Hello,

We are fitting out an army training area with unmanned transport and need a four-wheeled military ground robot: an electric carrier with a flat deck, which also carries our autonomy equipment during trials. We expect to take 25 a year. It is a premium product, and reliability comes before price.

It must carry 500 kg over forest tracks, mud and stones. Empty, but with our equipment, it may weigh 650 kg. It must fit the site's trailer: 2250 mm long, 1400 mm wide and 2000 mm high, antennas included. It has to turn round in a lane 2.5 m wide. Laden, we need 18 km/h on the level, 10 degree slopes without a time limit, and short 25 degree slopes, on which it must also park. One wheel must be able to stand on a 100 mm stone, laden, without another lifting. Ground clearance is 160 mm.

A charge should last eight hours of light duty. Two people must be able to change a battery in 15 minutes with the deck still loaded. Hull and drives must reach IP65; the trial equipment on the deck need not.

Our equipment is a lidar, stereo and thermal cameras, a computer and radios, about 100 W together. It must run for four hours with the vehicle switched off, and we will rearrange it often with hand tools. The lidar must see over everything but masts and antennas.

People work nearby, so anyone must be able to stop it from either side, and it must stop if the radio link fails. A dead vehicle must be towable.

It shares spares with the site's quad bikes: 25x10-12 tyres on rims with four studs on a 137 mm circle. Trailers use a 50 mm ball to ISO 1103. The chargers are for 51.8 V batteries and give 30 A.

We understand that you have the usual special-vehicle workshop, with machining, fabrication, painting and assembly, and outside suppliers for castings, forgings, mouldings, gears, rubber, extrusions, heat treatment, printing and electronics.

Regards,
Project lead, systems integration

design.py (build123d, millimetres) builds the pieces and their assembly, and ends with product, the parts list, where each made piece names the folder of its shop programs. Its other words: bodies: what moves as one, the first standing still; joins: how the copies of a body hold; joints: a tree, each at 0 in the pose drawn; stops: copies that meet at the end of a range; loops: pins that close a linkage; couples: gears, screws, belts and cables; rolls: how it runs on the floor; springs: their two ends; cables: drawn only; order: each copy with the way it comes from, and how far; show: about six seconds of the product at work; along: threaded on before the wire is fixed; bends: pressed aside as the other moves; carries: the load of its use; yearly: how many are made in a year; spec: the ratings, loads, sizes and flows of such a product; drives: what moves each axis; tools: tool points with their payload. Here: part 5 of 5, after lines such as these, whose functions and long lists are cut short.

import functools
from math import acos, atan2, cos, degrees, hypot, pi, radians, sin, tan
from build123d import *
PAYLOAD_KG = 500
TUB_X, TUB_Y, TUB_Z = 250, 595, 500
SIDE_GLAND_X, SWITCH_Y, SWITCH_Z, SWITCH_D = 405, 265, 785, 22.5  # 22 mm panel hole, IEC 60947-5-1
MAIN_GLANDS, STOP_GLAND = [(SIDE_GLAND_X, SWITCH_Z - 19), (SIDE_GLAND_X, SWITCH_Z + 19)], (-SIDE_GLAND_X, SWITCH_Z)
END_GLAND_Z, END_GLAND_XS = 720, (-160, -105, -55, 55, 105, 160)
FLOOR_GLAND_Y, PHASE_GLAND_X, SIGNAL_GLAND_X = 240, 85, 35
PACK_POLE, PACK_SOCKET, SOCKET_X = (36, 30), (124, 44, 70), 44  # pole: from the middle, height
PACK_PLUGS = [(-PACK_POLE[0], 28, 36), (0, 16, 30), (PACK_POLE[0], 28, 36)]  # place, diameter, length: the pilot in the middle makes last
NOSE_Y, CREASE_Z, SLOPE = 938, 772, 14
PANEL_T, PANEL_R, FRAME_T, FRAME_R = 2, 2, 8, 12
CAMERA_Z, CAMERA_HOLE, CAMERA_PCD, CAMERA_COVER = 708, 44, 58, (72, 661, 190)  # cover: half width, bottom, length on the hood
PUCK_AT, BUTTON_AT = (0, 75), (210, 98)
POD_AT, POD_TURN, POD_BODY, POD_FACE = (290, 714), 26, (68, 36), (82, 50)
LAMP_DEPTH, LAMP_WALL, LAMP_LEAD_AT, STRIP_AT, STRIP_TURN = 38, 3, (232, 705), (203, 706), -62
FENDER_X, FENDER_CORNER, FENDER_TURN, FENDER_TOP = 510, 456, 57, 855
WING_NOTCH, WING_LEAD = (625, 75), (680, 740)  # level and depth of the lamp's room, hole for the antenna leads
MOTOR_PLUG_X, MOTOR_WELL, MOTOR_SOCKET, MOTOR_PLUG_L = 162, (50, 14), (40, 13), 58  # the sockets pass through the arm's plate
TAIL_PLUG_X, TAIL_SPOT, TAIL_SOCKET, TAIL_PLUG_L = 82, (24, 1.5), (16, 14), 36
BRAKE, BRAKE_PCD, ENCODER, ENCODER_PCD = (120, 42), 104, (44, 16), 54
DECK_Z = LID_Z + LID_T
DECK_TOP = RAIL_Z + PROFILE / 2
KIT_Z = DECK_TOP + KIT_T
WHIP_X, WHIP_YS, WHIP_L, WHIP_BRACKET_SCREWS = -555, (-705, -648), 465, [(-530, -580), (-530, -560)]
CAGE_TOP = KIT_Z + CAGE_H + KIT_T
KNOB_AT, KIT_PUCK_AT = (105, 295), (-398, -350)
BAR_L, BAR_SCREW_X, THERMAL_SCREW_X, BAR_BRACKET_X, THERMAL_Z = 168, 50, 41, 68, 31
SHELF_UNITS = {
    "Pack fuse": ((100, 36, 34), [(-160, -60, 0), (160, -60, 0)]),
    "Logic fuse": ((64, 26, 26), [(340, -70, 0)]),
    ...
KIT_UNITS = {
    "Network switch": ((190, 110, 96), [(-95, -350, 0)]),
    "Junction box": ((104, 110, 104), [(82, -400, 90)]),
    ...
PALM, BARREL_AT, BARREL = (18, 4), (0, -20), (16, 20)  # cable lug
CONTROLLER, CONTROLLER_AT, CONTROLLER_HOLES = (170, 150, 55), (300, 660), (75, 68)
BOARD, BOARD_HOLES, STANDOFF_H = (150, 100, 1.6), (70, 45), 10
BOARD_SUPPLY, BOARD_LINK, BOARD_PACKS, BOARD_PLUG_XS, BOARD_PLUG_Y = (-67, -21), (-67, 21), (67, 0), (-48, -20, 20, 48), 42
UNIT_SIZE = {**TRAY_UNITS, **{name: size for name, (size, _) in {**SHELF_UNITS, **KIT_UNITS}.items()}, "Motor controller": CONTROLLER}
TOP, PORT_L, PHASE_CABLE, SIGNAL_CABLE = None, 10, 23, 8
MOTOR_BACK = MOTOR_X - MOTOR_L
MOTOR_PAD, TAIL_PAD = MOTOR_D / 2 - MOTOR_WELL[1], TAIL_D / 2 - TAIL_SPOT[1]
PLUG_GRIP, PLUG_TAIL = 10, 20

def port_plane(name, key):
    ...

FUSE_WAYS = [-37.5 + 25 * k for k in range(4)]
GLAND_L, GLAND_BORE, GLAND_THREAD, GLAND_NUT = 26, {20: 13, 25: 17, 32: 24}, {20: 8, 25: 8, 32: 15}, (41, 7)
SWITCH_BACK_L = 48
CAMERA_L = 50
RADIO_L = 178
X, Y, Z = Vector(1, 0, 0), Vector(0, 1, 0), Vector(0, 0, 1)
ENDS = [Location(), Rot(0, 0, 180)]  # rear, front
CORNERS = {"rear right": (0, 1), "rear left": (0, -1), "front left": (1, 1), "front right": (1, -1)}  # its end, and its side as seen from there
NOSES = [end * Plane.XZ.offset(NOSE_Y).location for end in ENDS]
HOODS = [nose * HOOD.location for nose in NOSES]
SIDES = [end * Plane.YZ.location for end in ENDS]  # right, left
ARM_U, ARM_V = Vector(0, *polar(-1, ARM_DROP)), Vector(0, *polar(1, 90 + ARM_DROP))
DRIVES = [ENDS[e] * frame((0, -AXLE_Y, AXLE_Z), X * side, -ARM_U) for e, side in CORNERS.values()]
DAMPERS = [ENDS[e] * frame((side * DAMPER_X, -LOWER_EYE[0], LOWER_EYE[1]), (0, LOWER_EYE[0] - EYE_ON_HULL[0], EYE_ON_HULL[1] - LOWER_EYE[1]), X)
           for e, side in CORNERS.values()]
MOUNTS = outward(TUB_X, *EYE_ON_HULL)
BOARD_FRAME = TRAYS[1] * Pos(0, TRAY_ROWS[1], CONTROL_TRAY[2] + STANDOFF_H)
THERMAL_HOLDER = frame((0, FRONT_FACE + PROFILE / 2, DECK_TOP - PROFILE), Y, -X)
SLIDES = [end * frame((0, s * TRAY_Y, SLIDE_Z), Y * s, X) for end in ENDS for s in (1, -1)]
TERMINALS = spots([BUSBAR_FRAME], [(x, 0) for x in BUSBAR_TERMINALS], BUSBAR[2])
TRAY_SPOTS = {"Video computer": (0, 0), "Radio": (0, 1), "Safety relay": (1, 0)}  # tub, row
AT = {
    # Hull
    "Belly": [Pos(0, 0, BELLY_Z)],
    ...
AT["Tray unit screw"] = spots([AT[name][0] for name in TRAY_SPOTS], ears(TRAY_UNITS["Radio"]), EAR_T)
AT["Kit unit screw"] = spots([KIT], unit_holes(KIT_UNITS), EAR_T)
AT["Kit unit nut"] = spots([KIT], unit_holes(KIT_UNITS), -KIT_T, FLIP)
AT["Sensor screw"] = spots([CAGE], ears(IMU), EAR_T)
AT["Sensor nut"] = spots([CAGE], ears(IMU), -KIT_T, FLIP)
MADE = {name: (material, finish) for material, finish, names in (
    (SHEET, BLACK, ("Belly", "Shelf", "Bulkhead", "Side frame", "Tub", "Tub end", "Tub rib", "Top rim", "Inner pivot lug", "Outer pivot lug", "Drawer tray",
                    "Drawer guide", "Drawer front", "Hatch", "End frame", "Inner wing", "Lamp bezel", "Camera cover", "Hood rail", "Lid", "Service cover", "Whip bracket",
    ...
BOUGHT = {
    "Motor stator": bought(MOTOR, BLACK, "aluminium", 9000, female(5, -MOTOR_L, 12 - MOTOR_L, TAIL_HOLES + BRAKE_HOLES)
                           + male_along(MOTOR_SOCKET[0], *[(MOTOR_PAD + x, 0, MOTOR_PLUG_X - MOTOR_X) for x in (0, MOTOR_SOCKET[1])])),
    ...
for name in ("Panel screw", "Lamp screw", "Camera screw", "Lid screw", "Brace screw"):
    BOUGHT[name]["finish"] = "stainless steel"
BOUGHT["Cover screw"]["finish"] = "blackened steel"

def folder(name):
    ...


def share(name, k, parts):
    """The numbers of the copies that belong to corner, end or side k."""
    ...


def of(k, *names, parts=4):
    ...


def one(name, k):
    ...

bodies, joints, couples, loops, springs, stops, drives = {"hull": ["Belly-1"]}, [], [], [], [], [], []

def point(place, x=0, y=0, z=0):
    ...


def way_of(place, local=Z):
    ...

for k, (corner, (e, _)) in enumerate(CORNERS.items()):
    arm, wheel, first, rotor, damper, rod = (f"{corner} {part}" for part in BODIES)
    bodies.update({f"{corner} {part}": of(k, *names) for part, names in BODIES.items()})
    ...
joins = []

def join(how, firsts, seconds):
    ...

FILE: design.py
for e in range(2):
    end = functools.partial(of, e, parts=2)
    join("weld", end("Bulkhead"), ["Belly-1", "Shelf-1", "Top rim-1", "Side frame-1", "Side frame-2", *end("Tub", "Inner pivot lug", "Outer pivot lug")])
    join("weld", end("Side frame"), ["Belly-1", "Top rim-1"])
    join("weld", end("Tub"), end("Tub end", "Tub rib", "Inner pivot lug"))
    join("weld", end("Tub", "Tub end", "Tub rib"), ["Top rim-1"])
    # Rivet nuts are upset in their holes by a setting tool
    join("crimp", [f"Large rivet nut-{3 * e + i}" for i in (1, 2, 3)], end("Long deck tube"))
    join("crimp", [f"Large rivet nut-{6 * e + i}" for i in range(7, 13)] + end("Small rivet nut"), end("Cross deck tube"))
    join("weld", end("Bulkhead"), [one("Drawer guide", k) for k in (1 - e, 2 + e)])
    join("weld", end("End frame"), end("Inner wing", "Bottom tube", "Upright tube", "Lamp tube", "Right hood tube", "Left hood tube", "Top tube"))
    join("glue", end("Hood trim"), end("End frame"))
    join("weld", end("Long deck tube", "Cross deck tube"), ["Lid-1"])
    join("weld", end("Long deck tube"), ["Cross deck tube-1", "Cross deck tube-2"])
for k, (e, side) in enumerate(CORNERS.values()):
    hand = "Right" if side > 0 else "Left"
    run = [one("Bottom tube", e), one("Upright tube", k), one("Lamp tube", k), one(f"{hand} corner tube", e), one(f"{hand} hood tube", e), one("Top tube", k)]
    joins += [[a, b, "weld"] for a, b in zip(run, run[1:])]
    join("weld", of(k, "Drive plate", "Arm cheek"), of(k, "Pivot tube", "Arm strap", "Arm web"))
    join("weld", of(k, "Arm web"), of(k, "Arm strap"))
    join("weld", of(k, "Damper lug", "Arm gusset"), of(k, "Drive plate"))
    joins += [[a, b, "weld"] for a, b in zip(of(k, "Arm gusset", "Buffer pad"), of(k, "Arm strap") * 2)]
    join("weld", of(k, "Guard"), of(k, "Guard flange"))
    join("press", of(k, "Pivot bush"), of(k, "Pivot tube"))
    join("press", of(k, "Bearing cup", "Hub seal", "Ring dowel"), of(k, "Reducer housing"))
    join("press", of(k, "Bearing cone", "Pilot bearing", "Wheel stud"), of(k, "Output shaft"))
    join("press", of(k, "First planet pin"), of(k, "First carrier"))
    join("glue", of(k, "Second sun"), of(k, "First carrier"))
    join("press", of(k, "First ring"), of(k, "Second ring"))
    join("press", of(k, "Motor seal"), of(k, "Motor stator"))
    join("press", of(k, "Second planet pin"), of(k, "Second carrier"))
    join("glue", of(k, "Brake disc", "Encoder ring"), of(k, "Motor rotor"))
    joins += [[a, b, "press"] for word in ("First", "Second") for a, b in zip(of(k, f"{word} needle bearing"), of(k, f"{word} planet"))]
    join("glue", [one(("Red lens", "Green lens")[e], k % 2)], of(k, "Lamp bezel"))
    join("glue", of(k, "LED strip"), [one(f"{hand} lamp housing", e)])
    join("press", of(k, "Tube cap"), [one("Cross deck tube", e)])
    join("press", of(k, "Rail cap"), [one("Side rail", e if side > 0 else 1 - e)])
joins += [["Grommet-1", "Inner wing-2", "press"], ["Grommet-2", "Cage top-1", "press"]]
join("weld", ["Hitch tongue-1"], ["Hitch plate-1"])
join("glue", ["Thermal camera-1"], ["Thermal holder-1"])
join("tie", ["Cable tie-1", "Cable tie-2"], ["Mast-1", "Mast radio-2"])


# ---------------------------------------------------------------- Order of assembly
def put(name, way=Z, travel=80, *then, which=None):
    """Steps for copies of a piece, each coming along a way in its own frame; then: the moves before that one, in the robot's frame."""
    steps = {}
    for i in which or range(1, len(AT[name]) + 1):
        place = AT[name][i - 1]
        moves = (tuple(way_of(place, way * travel)), *map(tuple, then)) if then else (tuple(way_of(place, way)),)
        steps.setdefault(moves, []).append(f"{name}-{i}")
    return [{"put": names, "path": [list(m) for m in moves]} if then else {"put": names, "from": list(moves[0]), "travel": travel} for moves, names in steps.items()]


def each(k, parts, *rows):
    """The steps of one corner, end or side: a name, or a name with its way and travel."""
    rows = [(row,) if isinstance(row, str) else row for row in rows]
    return [step for name, *how in rows for step in put(name, *how, which=share(name, k, parts))]


def all_of(*rows):
    return each(0, 1, *rows)


def unit(copies, place, way=Z, travel=200):
    return [{"put": copies, "from": way_of(place, way), "travel": travel}]


def group(name, steps, place, way=Z, travel=300):
    return [{"group": name, "steps": steps}, *unit([f"@{name}"], place, way, travel)]


def stage_steps(k, word, *more):
    return each(k, 4, f"{word} carrier", *more, (f"{word} planet", -Z), (f"{word} needle bearing", -Z), (f"{word} planet pin", -Z))


def corner_steps(k, corner):
    drive, here = DRIVES[k], functools.partial(each, k, 4)
    bearings = [unit([cone, cup], drive, way) for cone, cup, way in zip(of(k, "Bearing cone"), of(k, "Bearing cup"), (-Z, Z))]
    shaft = here("Output shaft", ("Wheel stud", -Z, 150), ("Pilot bearing", -Z))
    motor = (unit(of(k, "Motor stator", "Motor rotor"), drive) + here(("Motor seal", -Z), "First sun", "Sun set screw", "Motor O-ring", ("Input cover", Z, 120),
                                                                      ("Motor screw", Z, 200), ("Cover O-ring", Z, 40))
             + unit(of(k, "Brake body", "Brake disc"), drive, -Z) + here("Brake screw") + unit(of(k, "Encoder body", "Encoder ring"), drive, -Z)
             + here("Encoder screw", ("Tail gasket", -Z)) + group(f"{corner} tail", here("Tail cover", "Tail socket"), drive, -Z) + here("Tail screw"))
    rings = here("Second ring", ("First ring", -Z), ("Ring O-ring", Z, 100))
    reducer = (here("Reducer housing") + bearings[0] + bearings[1] + here("Hub seal") + group(f"{corner} shaft", shaft, drive)
               + here(("Locknut", -Z, 150), ("Ring dowel", -Z)) + group(f"{corner} second stage", stage_steps(k, "Second"), drive, -Z) + here("Carrier set screw")
               + group(f"{corner} rings", rings, drive, -Z) + group(f"{corner} first stage", stage_steps(k, "First", "Second sun"), drive, -Z)
               + group(f"{corner} motor", motor, drive, -Z) + here(("Case screw", Z, 260), "Oil plug", "Breather"))
    top, bottom = share("Arm strap", k, 4)
    arm = (here("Drive plate", ("Pivot tube", -Z, 200)) + put("Arm strap", which=[top]) + put("Arm strap", -Z, which=[bottom])
           + unit(of(k, "Arm web"), drive, -Z) + unit(of(k, "Arm gusset"), drive, -Z) + unit(of(k, "Arm cheek"), drive, -Z)
           + here("Buffer pad", "Damper lug", "Pivot bush", ("Pivot pin", Z, 200), ("Pivot seal", -Z), ("Thrust cap", -Z))
           + group(f"{corner} drive", reducer, drive, travel=400) + here(("Drive bolt", Z, 260))
           + group(f"{corner} guard", here("Guard flange") + unit(of(k, "Guard"), drive, -Z), drive, -Z) + here(("Guard screw", Z, 260)))
    coil_over = unit(of(k, "Damper body", "Damper rod"), drive) + here(("Spring", Z, 320), ("Spring collar", Z, 100))
    down = way_of(ENDS[k // 2], ARM_V * -300)
    swing = {"at": point(DAMPERS[k]), "axis": way_of(ENDS[k // 2], X), "angle": 14}  # out of the upper mount, about the lower eye
    return (group(f"{corner} arm", arm, Location(), -Z, 400) + here(("Pivot washer", Z, 30), ("Pivot bolt", Z, 420), ("Pivot nut", Z, 40))
            + [{"group": f"{corner} coil-over", "steps": coil_over},
               {"put": [f"@{corner} coil-over"], "turn": swing, "path": [way_of(ENDS[k // 2], ARM_V * 45), way_of(drive, Z * 300)]}]
            + here(("Upper damper bolt", Z, 250), ("Lower damper bolt", Z, 250), ("Damper nut", Z, 150), ("Motor plug", Z, 60, down), ("Tail plug", Z, 70, down)))


def end_steps(e):
    nose, here = NOSES[e], functools.partial(each, e, 2)
    lengths = ("Bottom tube", "Upright tube", "Lamp tube", "Right corner tube", "Left corner tube", "Right hood tube", "Left hood tube", "Top tube")
    weldment = here("End frame") + unit(of(e, "Inner wing", parts=2), nose, -Z, 450)
    weldment += [step for name in lengths for step in unit(of(e, name, parts=2), HOODS[e] if name in lengths[5:] else nose)]
    if e == 0:
        weldment += group("hitch", all_of("Hitch plate", ("Hitch tongue", Y)), nose, -Z, 500) + all_of("Hitch screw")
    housings = [step for hand, i in (("Right", 1), ("Left", 2)) for step in group(
        f"{hand.lower()} lamp {e + 1}", put(f"{hand} lamp housing", which=[e + 1]) + put("LED strip", which=[2 * e + i]), nose, -Z, 400)]
    panel = (here("End panel") + housings + unit(of(e, "Lamp bezel", parts=2), nose) + here("Lamp screw", "Lamp pod", ("Pod screw", Z, 400))
             + unit([f"{('Red', 'Green')[e]} lens-{i}" for i in (1, 2)], nose))
    return (group(f"end frame {e + 1}", weldment, nose, travel=200) + here(("Frame seal", Z, 70, Z * 350), ("Frame bolt", Z, 70, Z * 350),
                                                                        ("Right deck brace", X, 300), ("Left deck brace", -X, 300), ("Frame nut", Z, 300))
            + group(f"end panel {e + 1}", panel, HOODS[e], travel=600)
            + [step for name, side in (("Right fender", 1), ("Left fender", -1)) for step in here((name, Vector(side, 0, 1).normalized(), 400))]
            + here("Camera cover", "Camera", "Camera screw", "Hood rail", "Hood rail screw", "Hood buffer", "Hood trim", "Lifting eye", ("Eye nut", Z, 30))
            + put("Satellite puck", which=[e + 1]) + put("Antenna nut", Z, 30, which=[e + 1]))


order = all_of("Belly", "Bulkhead", ("Drawer guide", -Z, 40), ("Shelf", Z, 320), "Side frame", ("Tub", Y, 100), ("Tub end", Y, 360), ("Tub rib", Y, 360),
               ("Inner pivot lug", X, 400), ("Outer pivot lug", X, 400), "Top rim")
for e, end in enumerate(ENDS):
    slides = [step for k in (2 * e, 2 * e + 1) for step in unit(of(k, "Slide track", "Slide middle", "Slide bar"), SLIDES[k])]
    drawer = each(e, 2, "Drawer tray") + slides + each(e, 2, "Drawer screw", ("Battery pack", Z, 200), "Pack screw")
    order += each(e, 2, ("Pack socket", Z, 30, way_of(end, X * 520)), ("Socket screw", Z, 520)) + group(f"drawer {e + 1}", drawer, SIDES[e], travel=500)
order += all_of("Slide seal", "Slide screw", "Bay vent", "Bay drain", "Side gland", "Main gland", "Charge gland", "End gland", "Shared gland", "Blanking plug",
                ("Gland seal", -Z), "Phase gland", ("Gland nut", Z, 360), "Signal gland", "Bump stop", ("Damper mount", Z, 300),
                ("Mount seal", Z, 70, Z * 150), ("Mount screw", Z, 70, Z * 150))
order += [step for k in range(4) for step in each(k, 4, ("Buffer nut", Z, 40, way_of(MOUNTS[k], Z * -60), Z * 350))]
order += all_of(*[(name, Z, 320) for name in (*SHELF_UNITS, "Shelf screw", "Insulator", "Busbar", "Busbar screw", "Cable lug", "Terminal washer", "Terminal screw")])
order += put("Motor controller", Z, 40, Z * 300) + all_of(("Controller screw", Z, 90, Z * 300), *[(name, Z, 360) for name in (
    "Rubber mount", "Control tray", "Tray screw", *TRAY_SPOTS, "Tray unit screw", "Standoff", "Vehicle board", "Board screw")])
for k, corner in enumerate(CORNERS):
    order += corner_steps(k, corner)
order += end_steps(0) + end_steps(1) + all_of("Panel screw", "Tow ball", "Ball nut", "Isolator knob", "Charge socket", "Stop button")
order += all_of(*[(name, -Z, 20, -Z * 600) for name in ("Isolator body", "Socket back", "Stop contacts")])
order += all_of("Side gasket", "Cover washer", "Drawer front", "Hatch", "Cover screw")
deck_base = all_of("Lid", ("Cross deck tube", Y), ("Long deck tube", Y), "Large rivet nut", "Small rivet nut", "Tube cap", "Lashing stud",
                   "Service gasket", "Service washer", "Service cover", "Service screw")
order += all_of("Lid gasket", "Lid washer") + group("deck base", deck_base, Location())
order += all_of("Lid screw", "Brace screw", ("Whip bracket", -Z, 30), "Whip bracket screw", "Whip antenna") + put("Antenna nut", which=[4, 5])
rails = (all_of("Cross rail") + unit(of(0, "Kit nut", parts=2), Location(), -X, 100) + unit(of(1, "Kit nut", parts=2), Location(), X, 100)
         + put("Stereo nut", X, 600, which=[1]) + put("Stereo nut", -X, 600, which=[2])
         + unit(["Bracket nut-2", "Bracket nut-7"], Location(), X, 400) + unit(["Bracket nut-8"], Location(), -X, 400)
         + all_of(("Side rail", X), "Cross rail screw") + put("Bracket nut", -X, 100, which=[1]) + all_of("Rail cap"))
order += group("deck frame", rails, Location()) + all_of("Side rail screw")
cage = all_of("Cage post", ("Cage long rail", Y), ("Cage cross rail", Y), "Cage screw")
lidar = all_of("Cage top", "Inertial sensor", "Sensor screw", "Sensor nut", "Stub antenna", "Stub nut", "Lidar post", "Post screw",
               "Lidar plate", "Lidar plate screw", "Lidar", "Lidar screw")
kit = (all_of("Kit plate", *KIT_UNITS, "Kit unit screw", "Kit unit nut") + put("Satellite puck", which=[3]) + put("Antenna nut", which=[3])
       + group("cage", cage, Location()) + all_of("Cage foot screw") + group("lidar stand", lidar, Location()) + all_of("Cage top screw"))
order += group("kit", kit, Location()) + all_of("Kit screw", ("Grommet", Z, 30))
camera_bar = all_of("Camera bar") + unit(["Holder nut-1", "Bracket nut-3"], Location(), X, 100) + unit(["Holder nut-2", "Bracket nut-4"], Location(), -X, 100)
stereo_bar = all_of("Stereo bar") + put("Stereo nut", X, 100, which=[3]) + put("Stereo nut", -X, 100, which=[4]) + put("Holder nut", X, 100, which=[3])
mast = all_of("Mast") + unit(["Bracket nut-5", "Bracket nut-6"], Location(), -Z, 60) + unit(["Bracket nut-9"], Location(), Z, 60)
order += (group("camera bar", camera_bar, Location(), Y) + all_of("Camera bar screw", "Stereo plate") + group("stereo bar", stereo_bar, Location())
          + group("mast", mast, Location()) + all_of("Stereo screw", "Angle bracket", "Bracket screw", "Mast plate", "Mast screw", "Mast plate screw", ("Mast radio", -Z, 30),
                                                     "White antenna", "Black antenna", ("Thermal holder", Y), "Stereo holder", "Holder washer", "Holder screw", "Thermal camera",
                                                     ("Stereo camera", Y), ("Tripod screw", Z, 30)))
order += [{"put": ["Cable tie-1", "Cable tie-2"], "in_place": "tied"}]
for k in range(4):
    order += unit(of(k, "Rim", "Tyre"), DRIVES[k], travel=300) + each(k, 4, ("Wheel nut", Z, 120))

# ---------------------------------------------------------------- Electrics
# 51.8 V, 280 A at most: each pack, by its socket and 160 A fuse (50 mm2), feeds the isolator, the contactor and the fuse block (70 mm2); return by the busbar.
#   A pack's poles are dead until the pilot loop is shut through both sockets, after their power contacts. It then precharges and shuts its own contactor,
#   if the bus is dead or within 1 V of it; a flatter pack joins when the other has come down to it. Both report charge and temperature by CAN.
#   Each motor controller: 125 A fuse, 25 mm2 plus and minus; it draws 70 A at most, and half that while only one pack is in circuit.
#   Charging socket: 30 A, by its 40 A fuse to the packs' side of the isolator.
#   The converters and the kit's charger hang between isolator and contactor, behind the 25 A logic fuse, so the safety relay is live before it shuts the contactor.
# 24 V, 12 A: converter -> safety relay and vehicle board -> contactor coil, the controllers' logic and brake outputs, lamps.
# 24 V, 4 A, for towing a dead robot: an outside battery -> the charging socket's recovery contacts -> brake release -> each brake's cores in its signal cable.
# 12 V, 16 A: converter -> video computer -> radio, cameras, and the hoods' satellite antennas, which feed its receiver. Its Ethernet goes on by the first deck lead.
# 14.4 V, 15 A: the kit's charger -> second deck lead -> junction box -> power box -> the kit's battery. The kit takes 8 A.
# 12.8 V, 40 Ah: the kit's battery -> power box -> kit computer, lidar, and network switch -> both mast radios, over their Ethernet leads.
#   The deck's two satellite antennas feed the kit computer's receiver.
# Each motor: its controller, by a 3 x 25 mm2 phase cable that bears 140 A; it takes 70 A rated, 130 A in a laden turn on the spot and 220 A at its peak, for 10 s.
#   Its thermistor, encoder and brake: the same controller, by the signal cable. Both cables unplug at the drive.
# Both stop buttons and the radio's stop lead: two channels into the safety relay, which drops the contactor and the 24 V that holds the brakes open.
# Vehicle board: CAN, enable and the safety relay's 24 V to each controller, CAN to the packs, a four-core lead to each lamp, and RS-485 to the video computer.
# A lead with several cores is drawn as one; ties, the lugs on studs and the plugs inside the units' sockets are left off
RED, DARK, GREEN, BLUE = "red rubber", "black rubber", "#58b878 rubber", "blue rubber"
cables = []

def course(d, points, body="hull"):
    """Points and directions along straight runs, with bends of four diameters' radius where there is room."""
    points = [Vector(p) for p in points]
    runs = [b - a for a, b in zip(points, points[1:])]
    needs = [0, *[4 * d * tan(radians(a.get_angle(b) / 2)) for a, b in zip(runs, runs[1:])], 0]
    room = [min(1, (run.length - 1) / max(a + b, 1)) for run, a, b in zip(runs, needs, needs[1:])]
    stations = [(points[0], runs[0])]
    for i in range(1, len(runs)):
        reach = needs[i] * min(room[i - 1], room[i])
        stations += [(points[i] - runs[i - 1].normalized() * reach, runs[i - 1]), (points[i] + runs[i].normalized() * reach, runs[i])]
    return [[body, [round(v, 2) for v in at], [round(v, 4) for v in way.normalized()]] for at, way in [*stations, (points[-1], runs[-1])]]


def lead(d, finish, *points):
    cables.append({"d": d, "finish": finish, "through": course(d, points)})


def over(a, b, level):
    """Up from one terminal, across at a level, and down onto another."""
    return a, (a[0], a[1], level), (b[0], b[1], level), b


def terminal(name, x=0, y=0, rise=0, copy=0):
    """A point on the top of a boxed unit."""
    return point(AT[name][copy], x, y, UNIT_SIZE[name][2] + rise)


def port(name, key, out=0, copy=0):
    """The floor of a unit's socket, or a point that far in front of it."""
    return point(AT[name][copy] * port_plane(name, key).location, z=out)


def out_of(name, key, out=35, copy=0):
    return [port(name, key, z, copy) for z in (0, out)]


def into(name, key, out=35, copy=0):
    return out_of(name, key, out, copy)[::-1]


def on_board(x, y):
    return point(BOARD_FRAME, x, y, BOARD[2])


WAYS = [terminal("Fuse block", x, -14, 10) for x in FUSE_WAYS]
RETURNS = [point(place, *BARREL_AT, PALM[1]) for place in TERMINALS]  # controllers, packs, charging lead, and converters
FUSES = {side: [terminal("Pack fuse", side * x, 0, 10, side > 0) for x in (-25, 25)] for side in (1, -1)}  # inner and outer stud
LOGIC, CHARGE = ([terminal(name, x, 0, 10) for x in (-16, 16)] for name in ("Logic fuse", "Charge fuse"))
LIVE, SWITCH_X = terminal("Contactor", -15, 0, 14), FENDER_X - PANEL_T - SWITCH_BACK_L
LOW, HIGH = (z for _, z in MAIN_GLANDS)
for side in (1, -1):
    plus, pilot, minus = (point(AT["Pack socket"][side < 0], x, 10, PACK_SOCKET[2]) for x, *_ in PACK_PLUGS)
    lead(12, RED, *over(plus, FUSES[side][0], 650))
    lead(12, DARK, *over(minus, RETURNS[4 + (side > 0)], 745 + 10 * side))
    lead(5, BLUE, *over(pilot, on_board(BOARD_PACKS[0], BOARD_PACKS[1] + 2 * side), 700 + 6 * side))
lead(12, RED, *over(FUSES[-1][1], FUSES[1][1], 735))
lead(15, RED, *over(FUSES[1][1], (SIDE_GLAND_X, -60, 0), LOW)[:3], (SIDE_GLAND_X, -SWITCH_Y, LOW), (SWITCH_X, -SWITCH_Y, LOW))
lead(15, RED, (SWITCH_X, -SWITCH_Y, HIGH), (SIDE_GLAND_X, -SWITCH_Y, HIGH), *over((SIDE_GLAND_X, -30, 0), LIVE, HIGH)[1:])
lead(15, RED, *over(terminal("Contactor", 15, 0, 14), terminal("Fuse block", FUSE_WAYS[-1], 14, 10), 700))
lead(6, RED, *over(LIVE, LOGIC[1], 670))
lead(6, RED, *over(CHARGE[1], FUSES[-1][1], 635))
for d, pin, z, finish, end in ((6, -11, LOW - 4, RED, CHARGE[0]), (6, -3, LOW + 4, DARK, RETURNS[6]), (10, 9, HIGH, DARK, terminal("Brake release", -24))):
    lead(d, finish, (-SWITCH_X, SWITCH_Y, SWITCH_Z + pin), (15 - SWITCH_X, SWITCH_Y, SWITCH_Z + pin), (-SIDE_GLAND_X, SWITCH_Y, z), *over((-SIDE_GLAND_X, 130, 0), end, z)[1:])
for side in (1, -1):
    lead(6, DARK, (side * SWITCH_X, side * SWITCH_Y, SWITCH_Z), (side * SIDE_GLAND_X, side * SWITCH_Y, SWITCH_Z), (side * SIDE_GLAND_X, side * 140, SWITCH_Z),
         *over((side * 70, side * 140, 0), terminal("Safety relay", side * 70), SWITCH_Z)[1:])
for name, x, level in (("Converter 24 V", 72, 690), ("Converter 12 V", 72, 722), ("Kit charger", 58, 660)):
    lead(5, RED, *over(LOGIC[0], terminal(name, x, -10), level))
    lead(5, DARK, *over(RETURNS[7], terminal(name, x, 10), level - 35))
lead(7, DARK, *over(terminal("Converter 24 V", -72), (-120, 20, 0), 760)[:3], *over((-120, 200, 0), terminal("Safety relay", -40), 760)[1:])
lead(6, DARK, *over(terminal("Converter 12 V", -72), (-120, -20, 0), 775)[:3], *over((-120, -200, 0), port("Video computer", "supply"), 775)[1:])
lead(4, DARK, *over(terminal("Safety relay", 40), (130, 140, 0), 740)[:3], *over((300, 140, 0), terminal("Contactor", 0, 20), 740)[1:])
lead(4, DARK, *over(port("Radio", "stop"), terminal("Safety relay", 20, -15), 792))
lead(6, DARK, *over(terminal("Safety relay", 0, 10), on_board(*BOARD_SUPPLY), 610))
lead(6, BLUE, *over(on_board(*BOARD_LINK), port("Video computer", "board"), 728))
lead(6, BLUE, *over(port("Video computer", "radio"), port("Radio", "computer"), 615))

POD_INNER = (POD_AT[0] - POD_BODY[0] / 2 + 3, NOSE_Y - 22, POD_AT[1] - 14)
for k, (corner, (e, side)) in enumerate(CORNERS.items()):
    def at(x, y, z):
        return point(ENDS[e], side * x, -y, z)

    def controller(key, out=0):
        return port("Motor controller", key, out, k)

    for finish, start, key in ((RED, WAYS[k], "plus"), (DARK, RETURNS[k], "minus")):
        lead(10, finish, start, (*start[:2], controller(key)[2]), controller(key, 60), controller(key))
    mouth, level = TUB_Z - GLAND_L, CONTROLLER_AT[1]
    phases = [controller("phases"), at(PHASE_GLAND_X, FLOOR_GLAND_Y, level), at(PHASE_GLAND_X, FLOOR_GLAND_Y, mouth)]
    signals = [controller("signals"), at(SIGNAL_GLAND_X, FLOOR_GLAND_Y + 40, level), at(SIGNAL_GLAND_X, FLOOR_GLAND_Y, 570), at(SIGNAL_GLAND_X, FLOOR_GLAND_Y, mouth)]
    for d, run, plug, length in ((PHASE_CABLE, phases, "Motor plug", MOTOR_PLUG_L), (SIGNAL_CABLE, signals, "Tail plug", TAIL_PLUG_L)):
        cables.append({"d": d, "finish": DARK, "through": course(d, run) + course(d, [point(AT[plug][k], z=length - z) for z in (0, PLUG_TAIL)], f"{corner} arm")})
    tail = [[(TAIL_PAD - 8, 0, TAIL_PLUG_X), (ENCODER[0] / 2, 0, TAIL_PLUG_X)], [(TAIL_PAD - 8, 5, TAIL_PLUG_X - 2), (42, 5, TAIL_PLUG_X - 2), (42, 5, MOTOR_BACK - BRAKE[1])]]
    cables += [{"d": d, "finish": DARK, "through": course(d, [point(DRIVES[k], *p) for p in run], f"{corner} arm")} for d, run in zip((5, 3), tail)]
    lead(5, BLUE, *over(on_board(BOARD_PLUG_XS[k], -BOARD_PLUG_Y), at(90, 385, 0), 622 + 8 * k)[:3], controller("bus", 40), controller("bus"))
    lead(4, DARK, *over(terminal("Brake release", 10 * k - 8), at(90, 300, 0), 704 + 5 * k)[:3], controller("release", 40), controller("release"))
    lamp_gland = END_GLAND_XS[-1]
    lead(6, DARK, *over(on_board(BOARD_PLUG_XS[k], BOARD_PLUG_Y), at(lamp_gland, 540, 0), END_GLAND_Z)[:3], at(lamp_gland, 780, END_GLAND_Z),
         at(LAMP_LEAD_AT[0], 850, LAMP_LEAD_AT[1]), at(LAMP_LEAD_AT[0], POD_INNER[1], LAMP_LEAD_AT[1]), at(*POD_INNER))
    lead(2, DARK, at(POD_INNER[0] - 4, POD_INNER[1] + 8, POD_INNER[2] + 8), at(STRIP_AT[0], POD_INNER[1] + 8, STRIP_AT[1]), at(STRIP_AT[0], NOSE_Y - LAMP_DEPTH + 5, STRIP_AT[1]))
for e, end in enumerate(ENDS):
    inside = [[point(end, x, -y, END_GLAND_Z) for y in (520, 700)] for x in (END_GLAND_XS[2], END_GLAND_XS[1] + 3)]
    starts = [port("Video computer", f"{word} {e + 1}") for word in ("camera", "antenna")]
    lead(6, DARK, starts[0], (*starts[0][:2], END_GLAND_Z), *inside[0], point(end, 0, -830, CAMERA_Z), point(NOSES[e], 0, CAMERA_Z, PANEL_T - CAMERA_L))
    lead(6, DARK, starts[1], (*starts[1][:2], END_GLAND_Z), *inside[1], *[point(HOODS[e], *PUCK_AT, PANEL_T - z) for z in (55, 20)])
for y, key, shift, z in zip(WHIP_YS, ("whip 1", "whip 2"), (3, -3), (-2, 2)):
    start, x = port("Radio", key), END_GLAND_XS[1] - 3
    lead(3, DARK, start, (*start[:2], END_GLAND_Z + shift), (x, -550, END_GLAND_Z + shift), (x, -640, END_GLAND_Z + shift),
         (x - 30, -WING_LEAD[0], WING_LEAD[1] + z), (-TUB_X + 40, -WING_LEAD[0], WING_LEAD[1] + z),
         (-TUB_X - 50, -WING_LEAD[0], WING_LEAD[1] + z), (-440, y, 772), (WHIP_X, y, 772), (WHIP_X, y, DECK_Z - 14))
for d, start, x, gap, key in ((6, port("Video computer", "deck"), END_GLAND_XS[3], 0, "data in"), (7, terminal("Kit charger", -58), END_GLAND_XS[4], 30, "charge in")):
    lead(d, DARK, start, (*start[:2], END_GLAND_Z), (x, -530, END_GLAND_Z), (x, -690, END_GLAND_Z), (x - 20, -690, 790), (gap, -618, 815), (gap - 30, -618, 972),
         *into("Junction box", key, 45))

# Leads on the deck
WHITE_FOOT, BLACK_FOOT = (point(place, z=-RADIO_L) for place in AT["Mast radio"])
lead(5, DARK, WHITE_FOOT, (*WHITE_FOOT[:2], 1250), (484, -540, 1080), (380, -510, 950), (-20, -510, 950), *into("Network switch", "white radio"))
lead(6, RED, BLACK_FOOT, (*BLACK_FOOT[:2], 1320), (420, -604, 1240), (490, -604, 1100), (490, -520, 975), (440, -200, 950), (430, 0, 966), (400, 0, 966))
lead(6, RED, (200, 0, 966), (170, 0, 966), (170, -200, 955), *into("Network switch", "black radio", 60))
lead(6, RED, *out_of("Power box", "computer", 40), (440, -90, 946), *into("Kit computer", "supply", 80))
lead(6, DARK, *out_of("Power box", "lidar"), (165, -100, 1030), *into("Kit computer", "lidar supply", 47))
lead(7, DARK, *out_of("Kit battery", "power", 60), (250, 60, 1015), (250, -60, 1015), *into("Power box", "battery", 50))
lead(7, DARK, *out_of("Junction box", "charge out"), *into("Power box", "charge"))
lead(5, GREEN, *out_of("Network switch", "computer", 65), (-120, -490, 944), (180, -490, 944), (185, -330, 1010), *into("Kit computer", "network", 80))
lead(5, GREEN, *out_of("Network switch", "deck", 50), (-40, -465, 955), *into("Junction box", "data out"))
lead(5, GREEN, *out_of("Network switch", "supply", 45), (-20, -475, 950), (250, -470, 950), *into("Power box", "switch"))
lead(3, DARK, (-270, -230, 950), (-220, -230, 950), *into("Kit computer", "survey", 50))
lead(3, DARK, (KIT_PUCK_AT[0] + 25, KIT_PUCK_AT[1], 942), (-255, -330, 942), (-235, -110, 945), *into("Kit computer", "puck", 50))
lead(6, DARK, (-30, -30, 1232), (-30, -100, 1232), (-3, -100, 1170), (-3, -100, KIT_Z + 146))
lead(3, DARK, (0, -18, 1140), (4, -100, 1140), (4, -100, KIT_Z + 146))
lead(4, DARK, *[point(THERMAL_HOLDER, x, THERMAL_Z, -10) for x in (18, 42)], (-60, 602, 950), (-150, 600, 950), (-175, 540, 960), (-178, 350, 975),
     *into("Kit computer", "thermal", 60))
lead(4, DARK, (-60, 598, 1027), (-60, 500, 1027), (-170, 350, 990), *into("Kit computer", "stereo", 52))
for side, key, finish in ((1, "right stub", "#f07028 rubber"), (-1, "left stub", DARK)):
    lead(3, finish, (side * (KNOB_AT[0] + 7), KNOB_AT[1], CAGE_TOP + 8), (side * 165, KNOB_AT[1] - 20, CAGE_TOP + 8), *into("Kit computer", key, 47))

WHEELS, ARMS = ([f"{corner} {part}" for corner in CORNERS] for part in ("wheel", "arm"))
product = {
    "name": "Four-wheeled military carrier robot",
    "yearly": 25,
    "pieces": {**{name: {"folder": folder(name), "material": material, "finish": finish} for name, (material, finish) in MADE.items()}, **BOUGHT},
    "bodies": bodies,
    "joins": joins,
    "joints": joints,
    "stops": stops,
    "loops": loops,
    "couples": couples,
    "springs": springs,
    "bends": [of(k, "Bump stop", "Buffer pad") for k in range(4)],
    "drives": drives,
    "rolls": {"along": [0, 1, 0], "wheels": [[wheel, one("Tyre", k)] for k, wheel in enumerate(WHEELS)]},
    "tools": [{"on": "Lid-1", "at": [0, 0, DECK_TOP], "payload_kg": PAYLOAD_KG}],
    "carries": [{"on": ["Side rail-1", "Side rail-2"], "newtons": PAYLOAD_KG * 9.81}],
    "cables": cables,
    "order": order,
    "show": [
        {"light": True, "seconds": 0.5},
        {"move": {"roll": 1500}, "seconds": 1.5},
        {"move": {ARMS[2]: 12, ARMS[3]: 12, "roll": 1800}, "seconds": 0.6},
        {"move": {ARMS[2]: 0, ARMS[3]: 0, "roll": 2100}, "seconds": 0.6},
        {"move": {ARMS[0]: 12, ARMS[1]: 12, "roll": 2950}, "seconds": 0.9},
        {"move": {ARMS[0]: 0, ARMS[1]: 0, "roll": 3250}, "seconds": 0.6},
        {"move": {"roll": 0}, "seconds": 2.5},
    ],
    # IP65 holds for the hull and the drives, and not for the open deck kit
    "spec": {"grams": 509000, "size": [1254, None, 1770], "volts": 51.8, "ip": 65},
}
